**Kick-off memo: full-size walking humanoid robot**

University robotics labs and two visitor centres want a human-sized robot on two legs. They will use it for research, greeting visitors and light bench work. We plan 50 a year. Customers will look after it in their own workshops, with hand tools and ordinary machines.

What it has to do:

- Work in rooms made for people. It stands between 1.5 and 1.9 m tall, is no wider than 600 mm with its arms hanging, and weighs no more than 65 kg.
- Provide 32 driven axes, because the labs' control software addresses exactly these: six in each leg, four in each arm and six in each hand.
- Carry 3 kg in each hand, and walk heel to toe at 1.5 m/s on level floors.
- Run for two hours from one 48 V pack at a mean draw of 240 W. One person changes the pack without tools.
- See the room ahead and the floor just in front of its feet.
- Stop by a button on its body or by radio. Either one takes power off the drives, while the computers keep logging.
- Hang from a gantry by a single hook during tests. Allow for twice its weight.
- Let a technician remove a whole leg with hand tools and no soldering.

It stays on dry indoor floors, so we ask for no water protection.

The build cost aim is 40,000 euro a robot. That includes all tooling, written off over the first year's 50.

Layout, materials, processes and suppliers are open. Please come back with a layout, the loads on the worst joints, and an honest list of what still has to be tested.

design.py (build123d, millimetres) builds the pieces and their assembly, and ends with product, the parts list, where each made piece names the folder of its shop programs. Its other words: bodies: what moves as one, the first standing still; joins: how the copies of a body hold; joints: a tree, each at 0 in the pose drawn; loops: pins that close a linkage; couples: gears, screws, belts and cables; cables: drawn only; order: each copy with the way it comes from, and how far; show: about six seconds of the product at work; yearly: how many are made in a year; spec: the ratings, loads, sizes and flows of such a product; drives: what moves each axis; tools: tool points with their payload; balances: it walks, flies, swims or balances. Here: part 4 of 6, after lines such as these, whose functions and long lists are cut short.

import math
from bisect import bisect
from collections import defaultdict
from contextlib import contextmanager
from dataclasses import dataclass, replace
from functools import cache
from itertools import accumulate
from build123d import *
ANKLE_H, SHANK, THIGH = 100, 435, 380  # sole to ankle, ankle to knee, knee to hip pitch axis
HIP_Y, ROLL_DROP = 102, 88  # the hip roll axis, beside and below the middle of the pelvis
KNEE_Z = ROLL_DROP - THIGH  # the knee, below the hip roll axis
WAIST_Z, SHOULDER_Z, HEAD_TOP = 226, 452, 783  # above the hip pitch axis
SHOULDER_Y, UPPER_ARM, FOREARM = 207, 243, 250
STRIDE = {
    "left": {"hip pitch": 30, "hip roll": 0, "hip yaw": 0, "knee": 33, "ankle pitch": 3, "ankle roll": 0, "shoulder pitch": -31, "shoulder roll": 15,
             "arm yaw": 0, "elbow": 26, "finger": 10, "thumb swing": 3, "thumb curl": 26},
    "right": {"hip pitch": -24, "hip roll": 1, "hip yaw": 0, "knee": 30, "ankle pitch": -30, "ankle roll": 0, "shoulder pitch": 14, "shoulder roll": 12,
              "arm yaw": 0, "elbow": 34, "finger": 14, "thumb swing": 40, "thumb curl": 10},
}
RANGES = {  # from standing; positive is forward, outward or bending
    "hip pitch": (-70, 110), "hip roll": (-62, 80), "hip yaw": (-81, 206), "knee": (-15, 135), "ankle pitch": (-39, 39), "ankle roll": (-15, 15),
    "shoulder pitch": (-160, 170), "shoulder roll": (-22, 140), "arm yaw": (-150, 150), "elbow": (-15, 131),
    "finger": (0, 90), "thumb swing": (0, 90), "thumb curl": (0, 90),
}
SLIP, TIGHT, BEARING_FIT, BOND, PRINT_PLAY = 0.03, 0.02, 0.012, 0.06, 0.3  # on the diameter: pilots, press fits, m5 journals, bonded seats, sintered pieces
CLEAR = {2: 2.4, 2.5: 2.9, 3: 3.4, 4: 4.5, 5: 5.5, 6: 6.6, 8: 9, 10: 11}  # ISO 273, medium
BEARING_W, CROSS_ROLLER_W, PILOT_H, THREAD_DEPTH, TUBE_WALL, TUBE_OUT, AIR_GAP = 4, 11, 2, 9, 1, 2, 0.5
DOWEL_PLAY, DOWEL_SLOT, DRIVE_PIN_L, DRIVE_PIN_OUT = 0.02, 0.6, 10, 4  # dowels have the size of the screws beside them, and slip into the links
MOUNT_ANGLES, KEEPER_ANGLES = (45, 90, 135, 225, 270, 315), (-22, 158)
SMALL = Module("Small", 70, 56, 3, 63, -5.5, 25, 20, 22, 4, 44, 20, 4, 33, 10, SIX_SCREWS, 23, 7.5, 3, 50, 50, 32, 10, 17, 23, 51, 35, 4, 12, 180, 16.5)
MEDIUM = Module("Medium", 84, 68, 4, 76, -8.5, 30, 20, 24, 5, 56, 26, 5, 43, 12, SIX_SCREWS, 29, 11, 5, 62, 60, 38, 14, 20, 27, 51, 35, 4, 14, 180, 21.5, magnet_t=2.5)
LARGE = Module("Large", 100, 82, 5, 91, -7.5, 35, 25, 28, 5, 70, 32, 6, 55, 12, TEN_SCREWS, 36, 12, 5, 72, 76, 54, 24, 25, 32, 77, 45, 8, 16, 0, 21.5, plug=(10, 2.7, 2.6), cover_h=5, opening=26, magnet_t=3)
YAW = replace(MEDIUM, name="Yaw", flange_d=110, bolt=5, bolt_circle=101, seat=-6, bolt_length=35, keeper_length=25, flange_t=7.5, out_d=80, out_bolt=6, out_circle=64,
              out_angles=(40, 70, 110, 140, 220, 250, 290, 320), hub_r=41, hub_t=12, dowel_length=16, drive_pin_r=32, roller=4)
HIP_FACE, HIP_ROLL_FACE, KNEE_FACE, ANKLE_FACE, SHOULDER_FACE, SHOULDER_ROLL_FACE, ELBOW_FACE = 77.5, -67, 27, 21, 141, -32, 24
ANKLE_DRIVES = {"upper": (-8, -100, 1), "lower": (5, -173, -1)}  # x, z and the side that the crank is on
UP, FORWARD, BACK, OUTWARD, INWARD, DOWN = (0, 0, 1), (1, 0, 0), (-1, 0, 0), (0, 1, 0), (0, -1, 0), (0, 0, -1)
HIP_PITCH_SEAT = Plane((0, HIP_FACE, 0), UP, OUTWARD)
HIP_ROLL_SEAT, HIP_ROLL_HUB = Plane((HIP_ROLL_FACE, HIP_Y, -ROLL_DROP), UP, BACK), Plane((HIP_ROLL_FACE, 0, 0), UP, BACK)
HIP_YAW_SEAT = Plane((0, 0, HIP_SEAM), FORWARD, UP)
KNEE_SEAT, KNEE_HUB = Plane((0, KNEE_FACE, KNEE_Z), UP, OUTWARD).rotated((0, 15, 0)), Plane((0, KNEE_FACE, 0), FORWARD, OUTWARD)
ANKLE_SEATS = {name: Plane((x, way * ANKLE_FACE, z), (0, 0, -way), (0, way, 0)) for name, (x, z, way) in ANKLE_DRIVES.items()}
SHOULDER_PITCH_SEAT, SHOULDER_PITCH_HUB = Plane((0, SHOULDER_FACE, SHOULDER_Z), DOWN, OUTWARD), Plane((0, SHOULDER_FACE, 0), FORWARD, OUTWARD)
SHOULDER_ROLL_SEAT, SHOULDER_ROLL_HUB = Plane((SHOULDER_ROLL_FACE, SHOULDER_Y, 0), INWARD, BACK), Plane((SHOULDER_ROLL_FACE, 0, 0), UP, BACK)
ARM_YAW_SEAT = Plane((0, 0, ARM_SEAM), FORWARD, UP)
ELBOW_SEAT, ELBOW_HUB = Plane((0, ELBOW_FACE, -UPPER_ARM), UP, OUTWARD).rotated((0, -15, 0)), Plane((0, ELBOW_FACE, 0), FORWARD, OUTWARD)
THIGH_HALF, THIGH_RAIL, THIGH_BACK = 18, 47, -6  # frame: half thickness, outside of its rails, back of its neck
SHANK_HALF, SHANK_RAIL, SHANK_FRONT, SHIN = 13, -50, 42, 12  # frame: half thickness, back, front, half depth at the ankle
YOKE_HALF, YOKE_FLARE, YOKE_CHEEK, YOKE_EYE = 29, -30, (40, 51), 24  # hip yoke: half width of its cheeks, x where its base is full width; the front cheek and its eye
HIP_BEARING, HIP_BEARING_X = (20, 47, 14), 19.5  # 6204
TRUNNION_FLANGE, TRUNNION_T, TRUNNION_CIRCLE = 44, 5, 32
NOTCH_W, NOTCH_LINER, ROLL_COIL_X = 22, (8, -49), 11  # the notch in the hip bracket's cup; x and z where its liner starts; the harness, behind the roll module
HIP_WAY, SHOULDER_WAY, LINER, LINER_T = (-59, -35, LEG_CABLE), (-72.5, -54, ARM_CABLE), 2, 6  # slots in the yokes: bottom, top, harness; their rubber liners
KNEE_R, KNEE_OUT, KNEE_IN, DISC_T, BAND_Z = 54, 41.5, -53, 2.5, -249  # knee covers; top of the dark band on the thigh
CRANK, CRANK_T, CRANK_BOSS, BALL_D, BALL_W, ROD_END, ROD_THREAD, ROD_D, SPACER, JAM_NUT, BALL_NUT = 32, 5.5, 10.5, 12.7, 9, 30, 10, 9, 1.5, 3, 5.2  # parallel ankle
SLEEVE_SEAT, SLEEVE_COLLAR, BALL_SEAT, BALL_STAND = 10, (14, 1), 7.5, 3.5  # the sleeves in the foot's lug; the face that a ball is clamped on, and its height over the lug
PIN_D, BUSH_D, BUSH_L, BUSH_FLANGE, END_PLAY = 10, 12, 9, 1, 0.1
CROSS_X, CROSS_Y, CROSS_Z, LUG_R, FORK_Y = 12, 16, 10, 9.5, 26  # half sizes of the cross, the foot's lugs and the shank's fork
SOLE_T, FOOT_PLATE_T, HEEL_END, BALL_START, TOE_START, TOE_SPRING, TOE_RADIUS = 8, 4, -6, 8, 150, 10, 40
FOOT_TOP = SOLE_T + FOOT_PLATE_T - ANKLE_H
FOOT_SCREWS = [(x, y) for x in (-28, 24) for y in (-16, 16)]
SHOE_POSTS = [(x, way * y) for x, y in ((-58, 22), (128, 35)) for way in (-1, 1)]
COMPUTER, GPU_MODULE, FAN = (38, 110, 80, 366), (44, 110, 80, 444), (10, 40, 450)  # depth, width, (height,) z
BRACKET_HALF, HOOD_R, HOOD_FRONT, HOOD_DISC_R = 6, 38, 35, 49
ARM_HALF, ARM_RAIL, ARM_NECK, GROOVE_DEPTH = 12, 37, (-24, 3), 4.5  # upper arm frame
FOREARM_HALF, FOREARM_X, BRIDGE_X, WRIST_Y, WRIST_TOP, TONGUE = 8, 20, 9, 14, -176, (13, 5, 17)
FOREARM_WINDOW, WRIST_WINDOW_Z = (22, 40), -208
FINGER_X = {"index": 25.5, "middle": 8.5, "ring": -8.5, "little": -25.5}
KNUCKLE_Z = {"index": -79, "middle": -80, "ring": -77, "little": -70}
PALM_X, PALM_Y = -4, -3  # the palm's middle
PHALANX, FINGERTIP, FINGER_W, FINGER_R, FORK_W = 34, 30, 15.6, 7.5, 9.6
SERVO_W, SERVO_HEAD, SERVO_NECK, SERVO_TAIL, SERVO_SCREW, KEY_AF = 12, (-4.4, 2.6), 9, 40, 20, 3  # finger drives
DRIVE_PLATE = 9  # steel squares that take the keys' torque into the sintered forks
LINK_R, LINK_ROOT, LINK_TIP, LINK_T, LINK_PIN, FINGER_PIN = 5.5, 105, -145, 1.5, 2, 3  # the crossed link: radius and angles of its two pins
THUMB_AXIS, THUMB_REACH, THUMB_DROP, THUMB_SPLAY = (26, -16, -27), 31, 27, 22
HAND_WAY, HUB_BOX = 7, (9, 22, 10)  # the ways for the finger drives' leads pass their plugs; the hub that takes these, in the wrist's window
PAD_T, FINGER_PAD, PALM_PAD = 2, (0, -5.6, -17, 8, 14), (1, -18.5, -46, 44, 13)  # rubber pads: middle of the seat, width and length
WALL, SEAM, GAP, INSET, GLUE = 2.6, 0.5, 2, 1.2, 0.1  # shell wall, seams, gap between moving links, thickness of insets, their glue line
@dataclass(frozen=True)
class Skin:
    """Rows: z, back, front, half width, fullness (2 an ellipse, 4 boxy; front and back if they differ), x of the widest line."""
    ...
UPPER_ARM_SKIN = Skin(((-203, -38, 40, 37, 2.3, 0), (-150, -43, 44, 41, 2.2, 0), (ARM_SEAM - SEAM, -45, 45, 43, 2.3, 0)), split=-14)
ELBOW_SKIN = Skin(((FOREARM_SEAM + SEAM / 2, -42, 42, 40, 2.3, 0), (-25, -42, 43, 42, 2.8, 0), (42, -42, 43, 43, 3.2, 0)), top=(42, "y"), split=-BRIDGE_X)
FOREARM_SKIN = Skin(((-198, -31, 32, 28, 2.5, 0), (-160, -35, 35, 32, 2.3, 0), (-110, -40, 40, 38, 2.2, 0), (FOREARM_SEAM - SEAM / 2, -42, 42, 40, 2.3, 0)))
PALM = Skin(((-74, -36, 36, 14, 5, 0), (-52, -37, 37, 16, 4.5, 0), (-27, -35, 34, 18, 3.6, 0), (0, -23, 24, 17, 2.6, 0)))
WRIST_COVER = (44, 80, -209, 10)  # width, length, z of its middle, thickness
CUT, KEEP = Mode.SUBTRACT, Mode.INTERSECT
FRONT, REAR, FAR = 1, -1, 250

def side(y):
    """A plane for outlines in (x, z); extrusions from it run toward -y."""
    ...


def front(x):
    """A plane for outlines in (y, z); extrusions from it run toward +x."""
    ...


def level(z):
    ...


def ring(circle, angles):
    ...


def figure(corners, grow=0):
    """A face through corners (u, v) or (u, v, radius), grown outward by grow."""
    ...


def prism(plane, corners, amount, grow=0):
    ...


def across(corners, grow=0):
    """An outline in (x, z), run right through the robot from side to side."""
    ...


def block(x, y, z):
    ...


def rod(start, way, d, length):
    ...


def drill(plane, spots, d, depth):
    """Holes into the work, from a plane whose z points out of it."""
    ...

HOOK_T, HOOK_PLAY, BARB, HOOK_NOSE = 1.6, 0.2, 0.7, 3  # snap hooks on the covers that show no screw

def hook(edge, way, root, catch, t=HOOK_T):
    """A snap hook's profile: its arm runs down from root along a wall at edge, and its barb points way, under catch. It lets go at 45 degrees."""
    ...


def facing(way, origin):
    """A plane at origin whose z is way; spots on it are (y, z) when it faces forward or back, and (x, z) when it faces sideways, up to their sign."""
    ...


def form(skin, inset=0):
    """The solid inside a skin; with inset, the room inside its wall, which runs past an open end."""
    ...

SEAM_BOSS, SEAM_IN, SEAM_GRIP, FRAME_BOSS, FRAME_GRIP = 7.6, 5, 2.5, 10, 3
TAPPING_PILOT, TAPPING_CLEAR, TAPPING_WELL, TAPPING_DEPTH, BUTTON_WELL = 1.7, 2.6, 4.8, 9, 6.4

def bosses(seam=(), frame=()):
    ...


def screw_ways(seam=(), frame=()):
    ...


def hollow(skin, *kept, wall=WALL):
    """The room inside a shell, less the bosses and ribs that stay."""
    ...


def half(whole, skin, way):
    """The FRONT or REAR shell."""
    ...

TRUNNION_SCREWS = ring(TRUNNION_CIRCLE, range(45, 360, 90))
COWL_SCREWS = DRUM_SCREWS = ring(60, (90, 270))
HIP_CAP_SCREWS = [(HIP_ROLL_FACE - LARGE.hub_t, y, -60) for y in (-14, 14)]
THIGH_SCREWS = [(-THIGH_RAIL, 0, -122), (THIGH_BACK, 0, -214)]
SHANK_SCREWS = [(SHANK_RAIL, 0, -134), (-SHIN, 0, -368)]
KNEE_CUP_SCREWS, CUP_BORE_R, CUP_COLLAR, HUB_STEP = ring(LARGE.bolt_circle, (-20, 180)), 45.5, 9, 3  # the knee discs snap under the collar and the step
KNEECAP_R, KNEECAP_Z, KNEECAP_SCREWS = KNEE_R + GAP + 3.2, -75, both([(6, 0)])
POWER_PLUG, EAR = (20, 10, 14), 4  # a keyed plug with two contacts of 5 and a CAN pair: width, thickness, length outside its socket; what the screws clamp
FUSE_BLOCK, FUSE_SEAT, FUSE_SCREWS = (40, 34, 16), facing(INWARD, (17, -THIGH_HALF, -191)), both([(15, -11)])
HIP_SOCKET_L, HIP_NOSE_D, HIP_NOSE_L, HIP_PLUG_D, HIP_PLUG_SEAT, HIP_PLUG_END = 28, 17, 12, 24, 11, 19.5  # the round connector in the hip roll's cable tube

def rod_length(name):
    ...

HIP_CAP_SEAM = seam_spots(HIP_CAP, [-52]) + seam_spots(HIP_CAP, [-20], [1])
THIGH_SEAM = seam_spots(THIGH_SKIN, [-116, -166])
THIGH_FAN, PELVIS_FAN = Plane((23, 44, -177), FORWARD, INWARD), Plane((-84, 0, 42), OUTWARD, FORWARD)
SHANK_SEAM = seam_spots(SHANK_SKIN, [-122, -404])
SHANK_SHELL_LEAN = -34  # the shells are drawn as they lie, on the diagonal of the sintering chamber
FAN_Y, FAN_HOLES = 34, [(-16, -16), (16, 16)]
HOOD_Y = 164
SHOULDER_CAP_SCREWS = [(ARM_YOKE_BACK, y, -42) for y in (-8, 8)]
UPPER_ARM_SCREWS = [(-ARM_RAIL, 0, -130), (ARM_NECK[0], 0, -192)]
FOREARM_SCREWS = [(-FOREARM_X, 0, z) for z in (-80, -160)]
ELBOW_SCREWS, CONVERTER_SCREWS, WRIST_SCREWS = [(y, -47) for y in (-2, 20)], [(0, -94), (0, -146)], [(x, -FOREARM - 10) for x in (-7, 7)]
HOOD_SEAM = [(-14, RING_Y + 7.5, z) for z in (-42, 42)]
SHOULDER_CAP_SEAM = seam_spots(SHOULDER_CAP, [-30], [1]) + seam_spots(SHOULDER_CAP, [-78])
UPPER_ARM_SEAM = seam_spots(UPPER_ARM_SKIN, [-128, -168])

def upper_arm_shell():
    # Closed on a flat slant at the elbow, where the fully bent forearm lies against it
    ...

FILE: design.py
@cache
def make_upper_arm_shell(way):
    return half(upper_arm_shell(), UPPER_ARM_SKIN, way)


@cache
def elbow_shell():
    """A barrel round the elbow module, slotted for the upper arm; two screws through the frame's bridge close it."""
    slot = [(0, 0), (-62, 46), (-62, 70), (80, 70), (80, -76), (22, -22)]
    with BuildPart() as shell:
        add(form(ELBOW_SKIN))
        add(hollow(ELBOW_SKIN, *(rod((way * BRIDGE_X, y, z), (way, 0, 0), 9, FAR) for y, z in ELBOW_SCREWS for way in (1, -1))), mode=CUT)
        add(prism(side(ARM_HALF + 1.5), slot, 2 * ARM_HALF + 3), mode=CUT)
        for y, z in ELBOW_SCREWS:
            add([rod((BRIDGE_X, y, z), FORWARD, 2.3, 13), rod((-BRIDGE_X, y, z), BACK, CLEAR[3], FRAME_GRIP), rod((-BRIDGE_X - FRAME_GRIP, y, z), BACK, BUTTON_WELL, FAR)], mode=CUT)
    return shell.part


@cache
def make_elbow_shell(way):
    return half(elbow_shell(), ELBOW_SKIN, way)


def make_forearm_shell():
    """A sleeve that slides on from the wrist."""
    width, length, z, _ = WRIST_COVER
    notch = [(-width / 2 - SEAM, -FAR), (-width / 2 - SEAM, z + length / 2 + SEAM, 14), (width / 2 + SEAM, z + length / 2 + SEAM, 14), (width / 2 + SEAM, -FAR)]
    with BuildPart() as shell:
        add(form(FOREARM_SKIN))
        add(hollow(FOREARM_SKIN, *bosses(frame=FOREARM_SCREWS)), mode=CUT)
        add([across(notch), *screw_ways(frame=FOREARM_SCREWS)], mode=CUT)
    return shell.part


def make_wrist_cover():
    """Its two hooks reach through the wrist's window, and end in the pockets of the other cover."""
    width, length, z, thick = WRIST_COVER
    wall, hook_w = FOREARM_WINDOW[0] / 2, 11
    with BuildPart() as cover:
        with BuildSketch(side(WRIST_Y + thick)), Locations((0, z)):
            RectangleRounded(width, length, 14)
        extrude(amount=thick)
        fillet(cover.faces().sort_by(Axis.Y)[-1].edges(), 8)
        with BuildSketch(side(WRIST_Y)), Locations((0, WRIST_WINDOW_Z)):
            RectangleRounded(wall, FOREARM_WINDOW[1] - PRINT_PLAY, 2)
        extrude(amount=2)
        for way in (1, -1):
            low = WRIST_WINDOW_Z + way * (hook_w / 2 + 1) - hook_w / 2
            add(prism(level(low), hook(way * wall, way, WRIST_Y, -WRIST_Y, t=4), hook_w))
            add(block(sorted((-way * (wall - 5.5), -way * (wall + 1.5))), (WRIST_Y, WRIST_Y + HOOK_NOSE + 0.5), (low - 0.5, low + hook_w + 0.5)), mode=CUT)
        with BuildSketch(side(WRIST_Y + 4.5)), Locations((0, z + length / 4)):  # the hand's cable passes under it
            Rectangle(6, length / 2)
        extrude(amount=thick, mode=CUT)
    return cover.part


# ================================================================ hands
# A finger is drawn about its knuckle: it points down, and bends toward -y about x.
def finger_spot(radius, angle, z=0):
    """(y, z) of a point at an angle from the finger's direction toward the palm."""
    return -radius * math.sin(math.radians(angle)), z - radius * math.cos(math.radians(angle))


LINK_LENGTH = round(math.dist(finger_spot(LINK_R, LINK_ROOT), finger_spot(LINK_R, LINK_TIP, -PHALANX)), 1)
LINK_X = SERVO_HEAD[1] + 0.2


def make_finger_drive():
    """Case of a micro servo: coreless motor, planetary stage, worm and encoder; its stud is the root pin of the finger's link."""
    x0, x1 = SERVO_HEAD
    with BuildPart() as case:
        with BuildSketch(front(x0)):
            Circle(7)
            Rectangle(10, SERVO_NECK, align=(Align.CENTER, Align.MIN))
        extrude(amount=x1 - x0)
        with BuildSketch(level(SERVO_NECK)):
            RectangleRounded(SERVO_W, SERVO_W, 2)
        extrude(amount=SERVO_TAIL - SERVO_NECK)
        add(rod((x1, *finger_spot(LINK_R, LINK_ROOT)), FORWARD, LINK_PIN, LINK_T + 0.4))
        drill(front(x1), [(0, 0)], 5.1, x1 - x0)
        drill(facing(INWARD, (0, -SERVO_W / 2, SERVO_SCREW)), [(0, 0)], 2, 4.5)
    return case.part


def key_sketch(play=0):
    return figure(ring((KEY_AF + play) / math.cos(math.radians(30)), range(0, 360, 60)))


def make_finger_drive_output():
    with BuildPart() as output:
        add(rod((0.25 - FORK_W / 2, 0, 0), FORWARD, 5, FORK_W - 0.5))
        extrude(front(-FORK_W) * key_sketch(0.04), 2 * FORK_W, mode=CUT)
    return output.part


def make_knuckle_key():
    with BuildPart() as key:
        extrude(front(-FINGER_W / 2 + 0.3) * key_sketch(), FINGER_W - 0.6)
    return key.part


def make_drive_plate():
    with BuildPart() as plate:
        with BuildSketch(front(FORK_W / 2)):
            RectangleRounded(DRIVE_PLATE, DRIVE_PLATE, 1.5)
            add(key_sketch(BOND), mode=CUT)
        extrude(amount=LINK_T)
    return plate.part


def key_seat(axle):
    """A pocket for a drive plate in each cheek of a fork, and the hole for the key."""
    side_length = DRIVE_PLATE + 2 * GLUE
    extrude(axle * figure([(*corner, 1.5) for corner in ring(side_length * math.sqrt(2), range(45, 360, 90))]), FORK_W / 2 + LINK_T + GLUE, both=True, mode=CUT)
    drill(axle.offset(FINGER_W), [(0, 0)], 4, 2 * FINGER_W)


def make_phalanx():
    """A channel, open to the palm, with a fork at each end."""
    with BuildPart() as phalanx:
        with BuildSketch(front(-FINGER_W / 2)), Locations((0, -PHALANX / 2)):
            SlotCenterToCenter(PHALANX, 2 * FINGER_R, rotation=90)
        extrude(amount=FINGER_W)
        fillet(phalanx.edges().group_by(Axis.X)[0] + phalanx.edges().group_by(Axis.X)[-1], 2)
        extrude(front(-FORK_W / 2) * figure([(-20, 20), (20, 20), (20, -3.5), (5.6, -6.5), (5.6, 8 - PHALANX), (20, 2 - PHALANX), (20, -60), (-20, -60)]), FORK_W, mode=CUT)
        key_seat(front(0))
        drill(front(FINGER_W), [(0, -PHALANX)], FINGER_PIN + GLUE, 2 * FINGER_W)
    return phalanx.part


def tip_body(start, length):
    rows = ((-length, -6.4, 6.4, 6.4, 2.6, 0), (start - 4, -7.4, 7.4, 7.2, 3.2, 0), (start, -7.6, 7.6, 7.3, 3.4, 0))
    return form(Skin(rows, bottom=(9, "dome")))


def pad_shape(pad, grow=0, thickness=PAD_T):
    x, y, z, width, length = pad
    return prism(side(y), [(x + u * width / 2, z + v * length / 2, 3) for u, v in ((-1, -1), (1, -1), (1, 1), (-1, 1))], thickness, grow)


def make_pad(pad):
    with BuildPart() as rubber:
        add(pad_shape(pad))
    return rubber.part


def make_fingertip():
    x0, x1 = SERVO_HEAD
    with BuildPart() as tip:
        add(tip_body(-FINGER_R - 0.6, FINGERTIP))
        with BuildSketch(front(x0)):
            Circle(7.2)
            Rectangle(11, 10, align=(Align.CENTER, Align.MAX))
        extrude(amount=x1 - x0)
        drill(front(x1), [(0, 0)], FINGER_PIN + PRINT_PLAY, x1 - x0)
        drill(front(x1), [finger_spot(LINK_R, LINK_TIP)], LINK_PIN + GLUE, x1 - x0)
        add(pad_shape(FINGER_PAD, GLUE, 10), mode=CUT)
    return tip.part


def make_finger_link():
    with BuildPart() as link:
        with BuildSketch(front(LINK_X)):
            with Locations((0, -LINK_LENGTH / 2)):
                SlotCenterToCenter(LINK_LENGTH, 4.2, rotation=90)
        extrude(amount=LINK_T)
        drill(front(LINK_X + LINK_T), [(0, 0), (0, -LINK_LENGTH)], LINK_PIN + 0.05, LINK_T)
    return link.part


def make_thumb_tip():
    with BuildPart() as tip:
        add(tip_body(-FINGER_R - 0.6, FINGERTIP))
        with BuildSketch(front(-FINGER_W / 2)):
            Circle(FINGER_R)
            Rectangle(13, 11, align=(Align.CENTER, Align.MAX))
        extrude(amount=FINGER_W)
        add(block((-FORK_W / 2, FORK_W / 2), (-20, 20), (-FINGER_R - 0.6, 20)), mode=CUT)
        key_seat(front(0))
        add(pad_shape(FINGER_PAD, GLUE, 10), mode=CUT)
    return tip.part


SWING_SEAT = Plane(THUMB_AXIS, UP, BACK)  # the drive that swings the thumb lies across the heel of the palm
CURL_SEAT = Pos(THUMB_REACH, 0, -THUMB_DROP) * Rot(0, -THUMB_SPLAY, 0) * Rot(0, 0, -90)  # the drive that curls it, in the thumb's base


def drive_pocket():
    width = SERVO_W + PRINT_PLAY
    return block((-width / 2, width / 2), (-width / 2, width / 2), (0, SERVO_TAIL + 0.1))


def drive_screw_way(grip):
    return rod((0, -SERVO_W / 2, SERVO_SCREW), INWARD, CLEAR[2], grip).fuse(rod((0, -SERVO_W / 2 - grip, SERVO_SCREW), INWARD, 4.4, 20))


@cache
def make_thumb_base():
    """Forks over the swing drive's head, and holds the curl drive; drawn about the swing axis."""
    sleeve = Skin(((SERVO_NECK, -8.2, 8.2, 8.2, 5, 0), (30, -9.5, 9.5, 10, 4.5, 0), (SERVO_TAIL + 9, -9.5, 9.5, 10, 4, 0)), top=(8, "dome"))
    with BuildPart() as base:
        add(CURL_SEAT * form(sleeve))
        with BuildSketch(level(-FINGER_W / 2)), Locations((8, 0)):
            SlotCenterToCenter(16, 2 * FINGER_R - 1)
        extrude(amount=FINGER_W)
        extrude(side(6.5) * figure([(9.5, 12), (16, 12), (24, -14), (9.5, -14, 6)]), 13)
        add(block((-20, 8.5), (-20, 20), (-FORK_W / 2, FORK_W / 2)), mode=CUT)
        key_seat(level(0))
        add([CURL_SEAT * drive_pocket(), CURL_SEAT * drive_screw_way(2), CURL_SEAT * block((-2, 2), (-12, 3.5), (SERVO_TAIL, SERVO_TAIL + 12))], mode=CUT)
    return base.part


@cache
def make_palm():
    at, (x, y, length) = Pos(PALM_X, PALM_Y, 0), TONGUE
    knuckles = [Pos(PALM_X + FINGER_X[name], 0, KNUCKLE_Z[name]) for name in FINGER_X]
    with BuildPart() as palm:
        add(at * form(PALM))
        with BuildSketch(front(-24)), Locations((THUMB_AXIS[1] + 2, THUMB_AXIS[2])):  # the ball of the thumb
            RectangleRounded(21, 19, 5)
        extrude(amount=24 + THUMB_AXIS[0] - SERVO_NECK)
        add([knuckle * block((-8.6, 8.6 + (k == 0) * 9) if k < 3 else (-20, 8.6), (-30, 30), (-30, SERVO_NECK)) for k, knuckle in enumerate(knuckles)], mode=CUT)
        add([cut for knuckle in knuckles for cut in (knuckle * drive_pocket(), knuckle * drive_screw_way(2), knuckle * rod((0, 0, SERVO_TAIL), UP, HAND_WAY, max(-29 - SERVO_TAIL - knuckle.position.Z, 2)))], mode=CUT)
        add([SWING_SEAT * drive_pocket(), SWING_SEAT * drive_screw_way(2), SWING_SEAT * block((-9, 9), (-30, 8), (-30, SERVO_NECK))], mode=CUT)
        add(block((-x - 0.15, x + 0.15), (-y - 0.15, y + 0.15), (-length - 0.5, 1)), mode=CUT)
        funnel = [(-11, -length), (11, -length), (25, -25), (25, -33), (-33, -33), (-33, -25)]  # the leads come out through the wrist's socket
        add([prism(side(4), funnel, HAND_WAY + 0.5), block((-22, -14), (-19.5, 0), (-30.5, -23.5)), rod((11, 0, -27), (1, -1, 1), HAND_WAY, 30), pad_shape(PALM_PAD, GLUE, 5)], mode=CUT)
        for u, z in WRIST_SCREWS:
            add([rod((u, -y, z + FOREARM), INWARD, CLEAR[4], 4), rod((u, -y - 4, z + FOREARM), INWARD, 8.2, 30)], mode=CUT)
    return palm.part


SIDES = {"left": 1, "right": -1}


def links(trunk, side):
    """Where each link of one side stands."""
    s, angle, at = SIDES[side], STRIDE[side], {}
    at["hip"] = trunk * Rot(0, -angle["hip pitch"], 0)
    at["hip yoke"] = at["hip"] * Pos(0, s * HIP_Y, -ROLL_DROP) * Rot(s * angle["hip roll"], 0, 0)
    at["thigh"] = at["hip yoke"] * Rot(0, 0, s * angle["hip yaw"])
    at["shank"] = at["thigh"] * Pos(0, 0, KNEE_Z) * Rot(0, angle["knee"], 0)
    at["ankle cross"] = at["shank"] * Pos(0, 0, -SHANK) * Rot(0, -angle["ankle pitch"], 0)
    at["foot"] = at["ankle cross"] * Rot(s * angle["ankle roll"], 0, 0)
    at["shoulder"] = trunk * Pos(0, 0, SHOULDER_Z) * Rot(0, -angle["shoulder pitch"], 0)
    at["shoulder yoke"] = at["shoulder"] * Pos(0, s * SHOULDER_Y, 0) * Rot(s * angle["shoulder roll"], 0, 0)
    at["upper arm"] = at["shoulder yoke"] * Rot(0, 0, s * angle["arm yaw"])
    at["forearm"] = at["upper arm"] * Pos(0, 0, -UPPER_ARM) * Rot(0, -angle["elbow"], 0)
    at["hand"] = at["forearm"] * Pos(0, 0, -FOREARM)
    return at


TRUNK = Pos(0, 0, ANKLE_H - links(Location(), "left")["foot"].position.Z) * Rot(0, 0, 180)
LINKS = {side: links(TRUNK, side) for side in SIDES}


def handed(place, s):
    """A place on the left side (s = 1), or its counterpart on the right for a piece that both sides share."""
    plane, flip = place if isinstance(place, Plane) else Plane(place), lambda v: Vector(v.X, s * v.Y, v.Z)
    return Plane(flip(plane.origin), flip(plane.x_dir) * s, flip(plane.z_dir)).location


def mirrored(plane, s):
    """A module's seat on the left side (s = 1) or on the right, with its plugs facing the same way."""
    flip = lambda v: Vector(v.X, s * v.Y, v.Z)
    return Plane(flip(plane.origin), flip(plane.x_dir), flip(plane.z_dir)).location


def spot(place, point=(0, 0, 0)):
    return [round(v, 4) for v in (place * Pos(*point)).position]


def heading(place, way=UP):
    return [round(v, 7) for v in (place * Pos(*way)).position - place.position]


def solve(error, low, high):
    """The angle between low and high at which a linkage closes."""
    for _ in range(40):
        mid = (low + high) / 2
        low, high = (mid, high) if (error(mid) > 0) == (error(low) > 0) else (low, mid)
    return low


# ================================================================ putting it together
PLACES, BODIES = defaultdict(list), defaultdict(list, trunk=[])
JOINS, JOINTS, COUPLES, LOOPS, DRIVES, CABLES, TOOLS, STEPS = [], [], [], [], [], [], [], [[]]


def put(piece, body, place):
    PLACES[piece].append(place)
    BODIES[body].append(copy := f"{piece}-{len(PLACES[piece])}")
    return copy


def step(copies, place, way, travel):
    STEPS[-1].append({"put": copies, "from": heading(place, way), "travel": travel} if STEPS[-1] else {"put": copies})


def fit(piece, body, place, way=UP, travel=60, **joins):
    """One piece in a step of its own, coming from way (in its own frame), and what it is pressed or glued to."""
    step([copy := put(piece, body, place)], place, way, travel)
    JOINS.extend([copy, other, how] for how, other in joins.items())
    return copy


def screws(size, body, plane, spots, travel=None):
    """Screws driven in from the plane's z, at (u, v) or (u, v, w) on it.
    Cap screws are 12.9, tightened to 2 N m (M3), 4.5 (M4), 9 (M5), 15 (M6), 35 (M8) and 70 (M10); to two thirds of that in 6061, to 0.4 N m on plastic."""
    place = plane.location if isinstance(plane, Plane) else plane
    step([put(f"Screw {size}" + ", thread lock" * ("tapping" not in size and "thumb" not in size), body, place * Pos(*at)) for at in spots], place, UP, travel or float(size.split("x")[1]) + 40)


@contextmanager
def group(name, place, way=UP, travel=80, first=None):
    """What is built aside, and then put in as one; first is a short move that takes it off its seat."""
    STEPS.append([])
    yield
    steps = STEPS.pop()
    STEPS[-1].append({"group": name, "steps": steps})
    way_in = {"path": [heading(place, first), heading(place, Vector(way) * travel)]} if first else {"from": heading(place, way), "travel": travel}
    STEPS[-1].append({"put": ["@" + name], **way_in})


def hinge(name, on, moves, place, axis, limits=None, now=0):
    JOINTS.append({"name": name, "type": "hinge", "on": on, "moves": moves, "at": spot(place), "axis": heading(place, axis),
                   **({"range": [limits[0] - now, limits[1] - now]} if limits else {})})


def axis(side_name, joint, on, moves, place, way):
    hinge(f"{side_name} {joint}", on, moves, place, way, RANGES[joint], STRIDE[side_name][joint])


# Ratio, whether planetary, and at the joint: rated and peak N m, degrees a second
RATINGS = {
    "hip pitch": (81, True, 110, 330, 540), "hip roll": (81, True, 80, 175, 400), "hip yaw": (80, False, 38, 95, 360), "knee": (81, True, 110, 330, 600),
    "ankle pitch": (80, False, 42, 110, 480), "ankle roll": (80, False, 22, 58, 480),  # two motors of 21 and 55 N m share both axes
    "shoulder pitch": (80, False, 38, 70, 300), "shoulder roll": (120, False, 31, 69, 250), "arm yaw": (120, False, 31, 44, 250), "elbow": (120, False, 31, 62, 250),  # the drivers limit these peaks
}
# Both ankle motors work pitch and roll together, through their rods; each is listed on one of the two axes, "with" the other
DIFFERENTIAL = {"upper ankle crank": ("ankle pitch", "ankle roll"), "lower ankle crank": ("ankle roll", "ankle pitch")}
MODULES = {}  # joint: its size, the body and place of its housing


def module(side_name, joint, m, body, seat, out_body, out_seat, sense):
    """Builds a joint module and bolts it into a link's ring. sense: which way its output turns about z as the joint rises."""
    name, size = f"{side_name} {joint}", MEDIUM.name if m is YAW else m.name
    driven, shared = DIFFERENTIAL.get(joint, (joint, None))
    ratio, planetary, rated, peak, speed = RATINGS[driven]
    rotor, kind = f"{name} rotor", "Planetary" if planetary else "Ankle" if shared else m.name
    with group(f"{name} module", seat, UP, m.length + 20):
        housing = fit(f"{m.name} housing", body, seat)
        fit(f"Dowel {m.bolt}x{m.dowel_length}", body, seat * Pos(*m.dowel, m.mount - m.dowel_out), UP, 20, press=housing)
        stator = fit(f"{size} stator", body, seat, DOWN, 40, glue=housing)
        with group(f"{name} shaft", seat, DOWN, 60):
            shaft = fit(f"{size} rotor shaft", rotor, seat)
            magnets = fit(f"{size} rotor", rotor, seat, DOWN, 40, glue=shaft)
            outer_rings = []
            for z, way in ((m.wall, UP), (m.stack_end - 1 - BEARING_W, DOWN)):
                pair = [put(f"{size} bearing {half_name} ring", on, seat * Pos(0, 0, z)) for half_name, on in (("inner", rotor), ("outer", body))]
                step(pair, seat, way, 25)
                JOINS.append([pair[0], shaft, "press"])
                outer_rings.append(pair[1])
        fit(f"{size} wave spring", body, seat, DOWN, 20)
        shield = fit(f"{size} end shield", body, seat, DOWN, 20, glue=housing)
        JOINS.extend([[outer_rings[0], housing, "glue"], [outer_rings[1], shield, "glue"]])  # both slip in, and set under the spring's preload
        fit(f"{size} motor encoder ring", rotor, seat, DOWN, 10, glue=shaft)
        fit(f"{size} O-ring", body, seat * Pos(0, 0, 0.4 - m.gear_length), UP, 15)
        *gears, drive_gear = ("ring gear", "planet carrier", "sun gear") if planetary else ("circular spline", "flexspline", "wave generator")
        driver = fit(f"{kind} {drive_gear}", rotor, seat, UP, 25, press=shaft)  # in the open, with the shaft's far end on the anvil
        unit = [put(f"{kind} {part}", on, place) for part, on, place in zip(("crossed roller outer ring", "output flange", *gears), (body, out_body) * 2, (seat, out_seat) * 2)]
        # The reducer's maker presses the dowel in before the gears are built in: the flange's bare back lies on the anvil, and the outer ring hangs free
        with group(f"{name} reducer", seat, UP, 25):
            step(unit[:2], seat, UP, 25)
            fit(f"Dowel {m.out_bolt}x{DRIVE_PIN_L}", out_body, out_seat * Pos(*m.drive_pin, DRIVE_PIN_OUT - DRIVE_PIN_L), UP, 15, press=unit[1])
            step(unit[2:], seat, DOWN, 25)
        screws(f"M{m.bolt}x{m.keeper_length}", body, seat * Pos(0, 0, m.seat), ring(m.bolt_circle, KEEPER_ANGLES))
        tube = fit(f"{size} cable tube", out_body, out_seat, UP, m.length + 5, glue=unit[1])
        fit(f"{size} output encoder ring", out_body, out_seat, DOWN, 10, glue=tube)
        fit(f"{'Large' if m is LARGE else 'Small'} driver board", body, seat * Pos(0, 0, m.rear) * Rot(180, 0, 0), UP, 15)
        fit(f"{size} module cover", body, seat, DOWN, 15)
        screws("M2.5x10", body, seat * Pos(0, 0, m.board_top - 3.4) * Rot(180, 0, 0), m.board_screws)
    screws(f"M{m.bolt}x{m.bolt_length}", body, seat * Pos(0, 0, m.seat), ring(m.bolt_circle, MOUNT_ANGLES))
    hinge(rotor, body, rotor, seat, UP)
    COUPLES.append({"follows": rotor, "drive": name, "ratio": sense * (ratio if planetary else -ratio), "between": [driver, unit[3]], "unit": True})
    DRIVES.append({"joint": f"{side_name} {driven}", "by": [stator, magnets], "rated": rated, "peak": peak, "speed": speed, **({"with": f"{side_name} {shared}"} if shared else {})})
    MODULES[name] = m, body, seat
    return tube


def hub_screws(m, body, seat):
    screws(f"M{m.out_bolt}x{m.out_length}", body, seat * Pos(0, 0, m.grip), m.out_screws)


def from_behind(size, body, place, spots, grip, s=1):
    screws(size, body, place * Rot(0, -90, 0), [(z, s * y, grip - x) for x, y, z in spots], 90)


def shells(name, body, place, seam, frame, s=1, travel=130, first=None, lean=0, fans=()):
    """The rear shell is screwed to the frame, the front shell to the rear one; first is a move that unhooks the front shell, and fans names the shell that carries one."""
    for half_name, way, unhook in (("rear", BACK, None), ("front", FORWARD, first)):
        piece, at = name.format(half_name), place * Rot(0, -lean, 0)
        if half_name in fans:
            with group(f"{piece} with its fan", place, way, travel, unhook):
                fit(piece, body, at)
                fit("Drive fan", body, place * fans[half_name], UP, 15)
                screws("tapping 2.9x16", body, place * fans[half_name] * Pos(0, 0, FAN[0]), [(s * u, v) for u, v in FAN_HOLES])
        else:
            STEPS[-1].append({"put": [put(piece, body, at)], "path": [heading(place, move) for move in (unhook, Vector(way) * travel) if move]})
        if way == BACK:
            from_behind("button M3x10", body, place, frame, FRAME_GRIP, s)
    from_behind("tapping 2.2x9.5", body, place, seam, SEAM_GRIP, s)


def build_ankle(side_name):
    s, at = SIDES[side_name], LINKS[side_name]
    shank, cross, foot = (f"{side_name} {link}" for link in ("shank", "ankle cross", "foot"))
    frame, flange = f"{side_name.title()} shank frame-1", CROSS_Y + END_PLAY + BUSH_FLANGE
    for way in (1, -1):
        fit("Ankle bush", shank, at["shank"] * facing((0, -way, 0), (0, way * flange, -SHANK)).location, UP, 10, press=frame)
    centre = fit("Ankle cross", cross, at["ankle cross"], DOWN, 40)
    for way in (1, -1):
        fit("Ankle pitch pin", cross, at["ankle cross"] * facing((0, way, 0), (0, way * (FORK_Y - 20), 0)).location, UP, 30, press=centre)
    with group(f"{side_name} foot yoke", at["foot"], DOWN, 60):
        yoke = fit("Foot yoke", foot, at["foot"])
        sleeves = [fit("Lug sleeve", foot, at["foot"] * facing((0, way, 0), (-CRANK, way * LUG_R, 0)).location, UP, 15, press=yoke) for way in (1, -1)]
        shaft = fit("Foot shaft", foot, at["foot"] * facing((0, s, 0), (-CRANK, 0, 0)).location, UP, 60)
        JOINS.extend([shaft, sleeve, "press"] for sleeve in sleeves)
        for way in (1, -1):
            fit("Ankle bush", foot, at["foot"] * facing((-way, 0, 0), (way * (CROSS_X + END_PLAY + BUSH_FLANGE), 0, 0)).location, UP, 10, press=yoke)
    fit("Ankle roll pin", cross, at["ankle cross"] * facing(FORWARD, (-22, 0, 0)).location, UP, 60, press=centre)
    axis(side_name, "ankle pitch", shank, cross, at["ankle cross"], INWARD)
    axis(side_name, "ankle roll", cross, foot, at["foot"], (s, 0, 0))
    for name, (x, z, way) in ANKLE_DRIVES.items():
        out, crank, push_rod = (0, s * way, 0), f"{side_name} {name} ankle crank", f"{side_name} {name} ankle rod"
        seat, ball_z = at["shank"] * mirrored(ANKLE_SEATS[name], s), CRANK_BOSS + BALL_W / 2
        lug = at["foot"] * facing(out, (-CRANK, s * way * LUG_R, 0)).location
        low = Vector(spot(lug, (0, 0, BALL_STAND + BALL_W / 2)))
        swung = lambda angle: at["shank"] * Pos(x, 0, z) * Rot(0, angle, 0) * Plane((0, s * way * ANKLE_FACE, 0), Vector(BACK).cross(Vector(out)), out).location
        angle = solve(lambda a: (Vector(spot(swung(a), (0, CRANK, ball_z))) - low).length - rod_length(name), -70, 70)
        arm = swung(angle)
        high = Vector(spot(arm, (0, CRANK, ball_z)))
        module(side_name, f"{name} ankle crank", SMALL, shank, seat, crank, arm, 1)
        with group(crank, arm, UP, 20):
            lever = fit("Ankle crank", crank, arm)
            fit("Crank stud", crank, arm * Pos(0, CRANK, 0), DOWN, 30, press=lever)
        hub_screws(SMALL, crank, arm)
        along = Plane((high + low) / 2, Vector(heading(seat)).cross(high - low), high - low).location
        with group(push_rod, seat, UP, 50):
            fit(f"{name.title()} ankle rod", push_rod, along)
            for flip, body, ball in ((0, crank, arm * Pos(0, CRANK, ball_z)), (180, foot, lug * Pos(0, 0, BALL_STAND + BALL_W / 2))):
                end = along * Rot(0, flip, 0) * Pos(0, 0, rod_length(name) / 2)
                fit("Jam nut", push_rod, end * Pos(0, 0, -ROD_END - JAM_NUT), UP, 25)
                step([put("Rod end", push_rod, end), put("Rod end ball", body, ball)], end, UP, 25)
        for body, shoulder in ((crank, arm * Pos(0, CRANK, CRANK_BOSS)), (foot, lug * Pos(0, 0, BALL_STAND))):
            fit("Ball spacer", body, shoulder * Pos(0, 0, BALL_W + SPACER) * Rot(180, 0, 0), DOWN, 20)
            fit("Ball nut, thread lock", body, shoulder * Pos(0, 0, BALL_W + SPACER), UP, 20)
        now = angle * s * way
        hinge(crank, shank, crank, seat, UP)
        # The range is what the ankle asks of this ball; a rod end itself turns all round, and tilts 21 degrees between its spacers
        JOINTS.append({"name": push_rod, "type": "ball", "on": crank, "moves": push_rod, "at": list(high), "axis": heading(seat),
                       "range": {"tilt": [-6, 6], "lean": [-6, 6], "turn": [round(now - 45), round(now + 45)]}})
        LOOPS.append({"between": [push_rod, foot], "type": "ball", "at": list(low), "axis": heading(lug)})


def build_shoe(side_name):
    at, foot = LINKS[side_name], f"{side_name} foot"
    under = at["foot"] * Pos(0, 0, FOOT_TOP - FOOT_PLATE_T) * Rot(180, 0, 0)
    with group(f"{side_name} shoe", at["foot"], DOWN, 120):
        plate = fit("Foot plate", foot, at["foot"])
        shoe = fit("Shoe", foot, at["foot"], UP, 30)
        screws("tapping 2.9x13", foot, under, SHOE_POSTS)
        fit("Instep", foot, at["foot"], (1, 0, 2), 60, glue=shoe)
        fit("Left shoe inset", foot, at["foot"], OUTWARD, 20, glue=shoe)
        fit("Right shoe inset", foot, at["foot"], INWARD, 20, glue=shoe)
        fit("Heel pad", foot, at["foot"], DOWN, 20, glue=plate)
        JOINS.append([fit("Sole", foot, at["foot"], DOWN, 30, glue=plate), shoe, "glue"])
    screws("M5x12", foot, under, FOOT_SCREWS)

def build_leg(side_name):
    s, at, own = SIDES[side_name], LINKS[side_name], side_name.title()
    hip, yoke, thigh, shank = (f"{side_name} {link}" for link in ("hip", "hip yoke", "thigh", "shank"))
    out = (0, s, 0)
    pitch_hub, roll_hub, yaw_hub = at["hip"] * handed(HIP_PITCH_SEAT, s), at["hip yoke"] * HIP_ROLL_HUB.location, at["hip yoke"] * HIP_YAW_SEAT.location
    knee_hub, knee_seat = at["shank"] * handed(KNEE_HUB, s), at["thigh"] * mirrored(KNEE_SEAT, s)
    axis(side_name, "hip pitch", "trunk", hip, at["hip"] * Pos(0, s * HIP_FACE, 0), INWARD)
    axis(side_name, "hip roll", hip, yoke, roll_hub, (0, 0, -s))
    axis(side_name, "hip yaw", yoke, thigh, yaw_hub, (0, 0, s))
    axis(side_name, "knee", thigh, shank, at["shank"] * Pos(0, s * KNEE_FACE, 0), OUTWARD)
    module(side_name, "hip pitch", LARGE, "trunk", TRUNK * mirrored(HIP_PITCH_SEAT, s), hip, pitch_hub, -s)
    with group(hip, at["hip"], out, 120):
        bracket, nose = fit(f"{own} hip bracket", hip, at["hip"]), at["hip"] * facing(FORWARD, (HIP_BEARING_X, s * HIP_Y, -ROLL_DROP)).location
        rings = [put(f"Hip bearing {half_name} ring", on, nose) for half_name, on in (("inner", yoke), ("outer", hip))]
        step(rings, nose, DOWN, 70)
        JOINS.append([rings[1], bracket, "press"])
        tube = module(side_name, "hip roll", LARGE, hip, at["hip"] * mirrored(HIP_ROLL_SEAT, s), yoke, roll_hub, -s)
        fit("Hip socket", yoke, roll_hub, UP, 40, glue=tube)
    hub_screws(LARGE, hip, pitch_hub)
    fit("Hip notch liner", hip, at["hip"] * Pos(0, s * HIP_Y, NOTCH_LINER[1]), FORWARD, 20, glue=bracket)
    fit(f"{own} hip cowl", hip, at["hip"], out, 60)
    screws("button M3x10", hip, pitch_hub * Pos(0, 0, LARGE.hub_t + FRAME_GRIP), COWL_SCREWS)
    with group(f"{side_name} leg", at["hip yoke"], DOWN, 160, first=(-DRIVE_PIN_OUT - 0.5, 0, 0)):
        fit(f"{own} thigh frame", thigh, at["thigh"])
        module(side_name, "hip yaw", YAW, thigh, at["thigh"] * HIP_YAW_SEAT.location, yoke, yaw_hub, -s)
        module(side_name, "knee", LARGE, thigh, knee_seat, shank, knee_hub, s)
        fit("Fuse block", thigh, fuses := at["thigh"] * handed(FUSE_SEAT, s), UP, 30)
        screws("button M3x10", thigh, fuses * Pos(0, 0, EAR), FUSE_SCREWS)
        with group(shank, at["shank"], out, 110):
            frame = fit(f"{own} shank frame", shank, at["shank"])
            build_ankle(side_name)
            fit("Kneecap", shank, at["shank"], FORWARD, 60)
            screws("button M3x10", shank, at["shank"] * facing(FORWARD, (SHANK_FRONT + FRAME_GRIP, 0, KNEECAP_Z)).location, KNEECAP_SCREWS)
        hub_screws(LARGE, shank, knee_hub)
        fit("Outer knee disc", shank, knee_hub, UP, 40, snap=frame)
        shells(own + " {} thigh shell", thigh, at["thigh"], THIGH_SEAM, THIGH_SCREWS, s, fans={"front": handed(THIGH_FAN, s)})
        fit(f"{own} thigh inset", thigh, at["thigh"], out, 30, glue=f"{own} front thigh shell-1")
        cup = fit(f"{own} knee cup", thigh, at["thigh"], (0, -s, 0), 120)
        inside = at["thigh"] * handed(Plane((0, -THIGH_HALF, KNEE_Z), KNEE_SEAT.x_dir, INWARD), s)
        screws("button M3x10", thigh, inside * Pos(0, 0, FRAME_GRIP), [(s * u, v) for u, v in KNEE_CUP_SCREWS])
        fit("Inner knee disc", thigh, inside * Pos(0, 0, -KNEE_IN - THIGH_HALF), UP, 20, snap=cup)
        shells(own + " {} shank shell", shank, at["shank"], SHANK_SEAM, SHANK_SCREWS, s, first=(45, 0, -48), lean=SHANK_SHELL_LEAN)
        build_shoe(side_name)
        angle = fit("Hip yoke", yoke, at["hip yoke"], UP, 20)
        fit("Hip cable liner", yoke, at["hip yoke"] * Pos(HIP_ROLL_FACE - LARGE.hub_t, 0, 0), BACK, 20, glue=angle)
        hub_screws(YAW, yoke, yaw_hub)
    hub_screws(LARGE, yoke, roll_hub)
    cheek_face = at["hip yoke"] * Plane((YOKE_CHEEK[1], 0, 0), UP, FORWARD).location
    fit("Hip trunnion", yoke, cheek_face, UP, 40, glue=rings[0])
    screws("M5x16", yoke, cheek_face * Pos(0, 0, TRUNNION_T), TRUNNION_SCREWS)
    fit("Hip plug", yoke, roll_hub, UP, 40)
    screws("M3x30", yoke, roll_hub * Pos(0, 0, HIP_PLUG_SEAT), [(0, 0)])
    fit("Hip drum", yoke, at["hip yoke"], BACK, 30)
    screws("button M3x10", yoke, roll_hub * Pos(0, 0, LARGE.hub_t + FRAME_GRIP), DRUM_SCREWS)
    shells(own + " {} hip cap", yoke, at["hip yoke"], HIP_CAP_SEAM, HIP_CAP_SCREWS, s)


def thumb_swing(side_name):
    x, y, z = THUMB_AXIS
    return LINKS[side_name]["hand"] * Pos(x, SIDES[side_name] * y, z) * Rot(0, 0, -SIDES[side_name] * STRIDE[side_name]["thumb swing"])


def fork(piece, body, place, axle):
    """A sintered fork, with a drive plate bonded into each cheek."""
    cheeks = fit(piece, body, place)
    for flip in (0, 180):
        at = axle * Rot(0, 0, flip)
        STEPS[-1].append({"put": [plate := put("Drive plate", body, at)], "path": [heading(at, (-3, 0, 0)), heading(at, (0, 0, 20))]})
        JOINS.append([plate, cheeks, "glue"])
    return cheeks, plate


def build_hand(side_name):
    s, at, own, hand = SIDES[side_name], LINKS[side_name]["hand"], side_name.title(), f"{side_name} forearm"
    palm = fit(f"{own} palm", hand, at)
    fit("Palm pad", hand, at * (Location() if s > 0 else Pos(2 * PALM_PAD[0], 0, 0) * Rot(0, 0, 180)), INWARD, 10, glue=palm)
    for finger in FINGER_X:
        name, seat = f"{side_name} {finger} finger", at * handed(Pos(PALM_X + FINGER_X[finger], 0, KNUCKLE_Z[finger]), s)
        with group(name, seat, DOWN, 50):
            turn = seat * Rot(-STRIDE[side_name]["finger"], 0, 0)
            pair = [put("Finger drive", hand, seat), put("Finger drive output", name, turn)]
            step(pair, seat, DOWN, 50)
            root, middle = Vector(spot(seat, (0, *finger_spot(LINK_R, LINK_ROOT)))), turn * Pos(0, 0, -PHALANX)
            pin = lambda angle: middle * Rot(-angle, 0, 0) * Pos(0, *finger_spot(LINK_R, LINK_TIP))
            bend = solve(lambda a: (pin(a).position - root).length - LINK_LENGTH, -30, 100)
            link = Plane(root, heading(seat, FORWARD), root - pin(bend).position).location
            fit("Finger link", f"{name} link", link, FORWARD, 10)
            tip = fit("Fingertip", f"{name}tip", middle * Rot(-bend, 0, 0), BACK, 20)
            fit("Finger pad", f"{name}tip", middle * Rot(-bend, 0, 0), INWARD, 10, glue=tip)
            fit("Link pin", f"{name}tip", pin(bend) * front(SERVO_HEAD[0] + 0.8).location, UP, 12, glue=tip)
            with group(f"{name} phalanx", turn, OUTWARD, 25):
                phalanx, plate = fork("Phalanx", name, turn, turn)
            fit("Finger pin", name, middle * front(-7).location, UP, 20, glue=phalanx)
            fit("Knuckle key", name, turn, FORWARD, 20, glue=plate)
        screws("M2x6", hand, seat * facing(INWARD, (0, -SERVO_W / 2 - 2, SERVO_SCREW)).location, [(0, 0)])
        hinge(name, hand, name, seat, BACK, RANGES["finger"], STRIDE[side_name]["finger"])
        hinge(f"{name}tip", name, f"{name}tip", middle, BACK)
        hinge(f"{name} link", hand, f"{name} link", link * Pos(LINK_X + LINK_T / 2, 0, 0), BACK)
        LOOPS.append({"between": [f"{name} link", f"{name}tip"], "at": spot(pin(bend), (LINK_X + LINK_T / 2, 0, 0)), "axis": heading(seat, BACK)})
        DRIVES.append({"joint": name, "by": pair, "rated": 0.4, "peak": 0.8, "speed": 90})
    base, tip = f"{side_name} thumb base", f"{side_name} thumb"
    swing, seat = thumb_swing(side_name), at * handed(SWING_SEAT, s)
    turn, curl_seat = swing * handed(Plane((0, 0, 0), UP, BACK), s), swing * handed(CURL_SEAT, s)
    curl = curl_seat * Rot(-STRIDE[side_name]["thumb curl"], 0, 0)
    with group(tip, seat, DOWN, 50):
        _, swing_plate = fork(f"{own} thumb base", base, swing, turn)
        curl_pair = [put("Finger drive", base, curl_seat), put("Finger drive output", tip, curl)]
        step(curl_pair, curl_seat, DOWN, 50)
        screws("M2x6", base, curl_seat * facing(INWARD, (0, -SERVO_W / 2 - 2, SERVO_SCREW)).location, [(0, 0)])
        with group(f"{tip} tip", curl, DOWN, 25):
            thumb_tip, curl_plate = fork("Thumb tip", tip, curl, curl)
            fit("Finger pad", tip, curl, INWARD, 10, glue=thumb_tip)
        fit("Knuckle key", tip, curl, FORWARD, 20, glue=curl_plate)
        swing_pair = [put("Finger drive", hand, seat), put("Finger drive output", base, turn)]
        step(swing_pair, seat, UP, 25)
        fit("Knuckle key", base, turn, (s, 0, 0), 20, glue=swing_plate)
    screws("M2x6", hand, seat * facing(INWARD, (0, -SERVO_W / 2 - 2, SERVO_SCREW)).location, [(0, 0)])
    axis(side_name, "thumb swing", hand, base, swing, (0, 0, -s))
    axis(side_name, "thumb curl", base, tip, curl_seat, BACK)
    DRIVES.extend({"joint": f"{side_name} thumb {how}", "by": pair, "rated": 0.4, "peak": 0.8, "speed": 90} for how, pair in (("swing", swing_pair), ("curl", curl_pair)))
    TOOLS.append({"on": f"{own} palm-1", "at": spot(at, (PALM_X, s * (PALM_Y - 14), -55)), "payload_kg": 3})


def build_arm(side_name):
    s, at, own = SIDES[side_name], LINKS[side_name], side_name.title()
    shoulder, yoke, upper, fore = (f"{side_name} {link}" for link in ("shoulder", "shoulder yoke", "upper arm", "forearm"))
    turned_over, turned_round = at["shoulder"] * Rot(90 - 90 * s, 0, 0), at["forearm"] * Rot(0, 0, 90 - 90 * s)
    pitch_hub, roll_hub = turned_over * SHOULDER_PITCH_HUB.location, at["shoulder yoke"] * SHOULDER_ROLL_HUB.location
    yaw_hub, elbow_hub = at["shoulder yoke"] * ARM_YAW_SEAT.location, turned_round * ELBOW_HUB.location
    axis(side_name, "shoulder pitch", "trunk", shoulder, at["shoulder"] * Pos(0, s * SHOULDER_FACE, 0), INWARD)
    axis(side_name, "shoulder roll", shoulder, yoke, roll_hub, (0, 0, -s))
    axis(side_name, "arm yaw", yoke, upper, yaw_hub, (0, 0, s))
    axis(side_name, "elbow", upper, fore, at["forearm"] * Pos(0, s * ELBOW_FACE, 0), INWARD)
    fit("Shoulder bracket", shoulder, turned_over, OUTWARD, 20)
    hub_screws(MEDIUM, shoulder, pitch_hub)
    module(side_name, "shoulder roll", SMALL, shoulder, turned_over * SHOULDER_ROLL_SEAT.location, yoke, roll_hub, -s)
    with group(f"{side_name} arm", at["shoulder yoke"], BACK, 100):
        fit(f"{own} upper arm frame", upper, at["upper arm"])
        module(side_name, "arm yaw", SMALL, upper, at["upper arm"] * ARM_YAW_SEAT.location, yoke, yaw_hub, -s)
        module(side_name, "elbow", SMALL, upper, at["upper arm"] * mirrored(ELBOW_SEAT, s), fore, elbow_hub, -s)
        frame = fit("Forearm frame", fore, turned_round, OUTWARD, 60)
        hub_screws(SMALL, fore, elbow_hub)
        fit("Servo hub", fore, turned_round, OUTWARD, 30, glue=frame)
        fit("Hand controller", fore, turned_round, OUTWARD, 30)
        screws("button M3x10", fore, turned_round * facing(OUTWARD, (0, FOREARM_HALF + 3, 0)).location, CONVERTER_SCREWS)
        fit(f"{own} rear elbow shell", fore, at["forearm"], BACK, 60)
        fit(f"{own} front elbow shell", fore, at["forearm"], FORWARD, 70)
        from_behind("tapping 2.9x32", fore, at["forearm"], [(-BRIDGE_X, y, z) for y, z in ELBOW_SCREWS], FRAME_GRIP, s)
        fit("Forearm shell", fore, at["forearm"], DOWN, 230)
        from_behind("button M3x10", fore, at["forearm"], FOREARM_SCREWS, FRAME_GRIP)
        with group(f"{side_name} hand", at["hand"], DOWN, 40):
            build_hand(side_name)
        screws("M4x12", fore, at["forearm"] * facing((0, -s, 0), (0, -s * (TONGUE[1] + 4), 0)).location, WRIST_SCREWS)
        for flip in (0, 180):
            fit("Wrist cover", fore, at["forearm"] * Rot(0, 0, flip), OUTWARD, 45, snap=frame)
        shells("Upper arm {} shell", upper, at["upper arm"], UPPER_ARM_SEAM, UPPER_ARM_SCREWS, travel=70)
        angle = fit("Shoulder yoke", yoke, at["shoulder yoke"], UP, 20)
        fit("Shoulder cable liner", yoke, at["shoulder yoke"] * Pos(SHOULDER_ROLL_FACE - LINER_T - 2, 0, 0), BACK, 20, glue=angle)
        hub_screws(SMALL, yoke, yaw_hub)
    hub_screws(SMALL, yoke, roll_hub)
    fit("Shoulder hood", shoulder, turned_over, FORWARD, 90)
    for flip in (0, 180):
        screws("button M3x10", shoulder, turned_over * Rot(0, flip, 0), [(0, HOOD_Y, HOOD_R)])
    fit("Shoulder hood back", shoulder, turned_over, BACK, 50)
    from_behind("tapping 2.2x9.5", shoulder, turned_over, HOOD_SEAM, SEAM_GRIP)
    shells(own + " {} shoulder cap", yoke, at["shoulder yoke"], SHOULDER_CAP_SEAM, SHOULDER_CAP_SCREWS, s, 80)
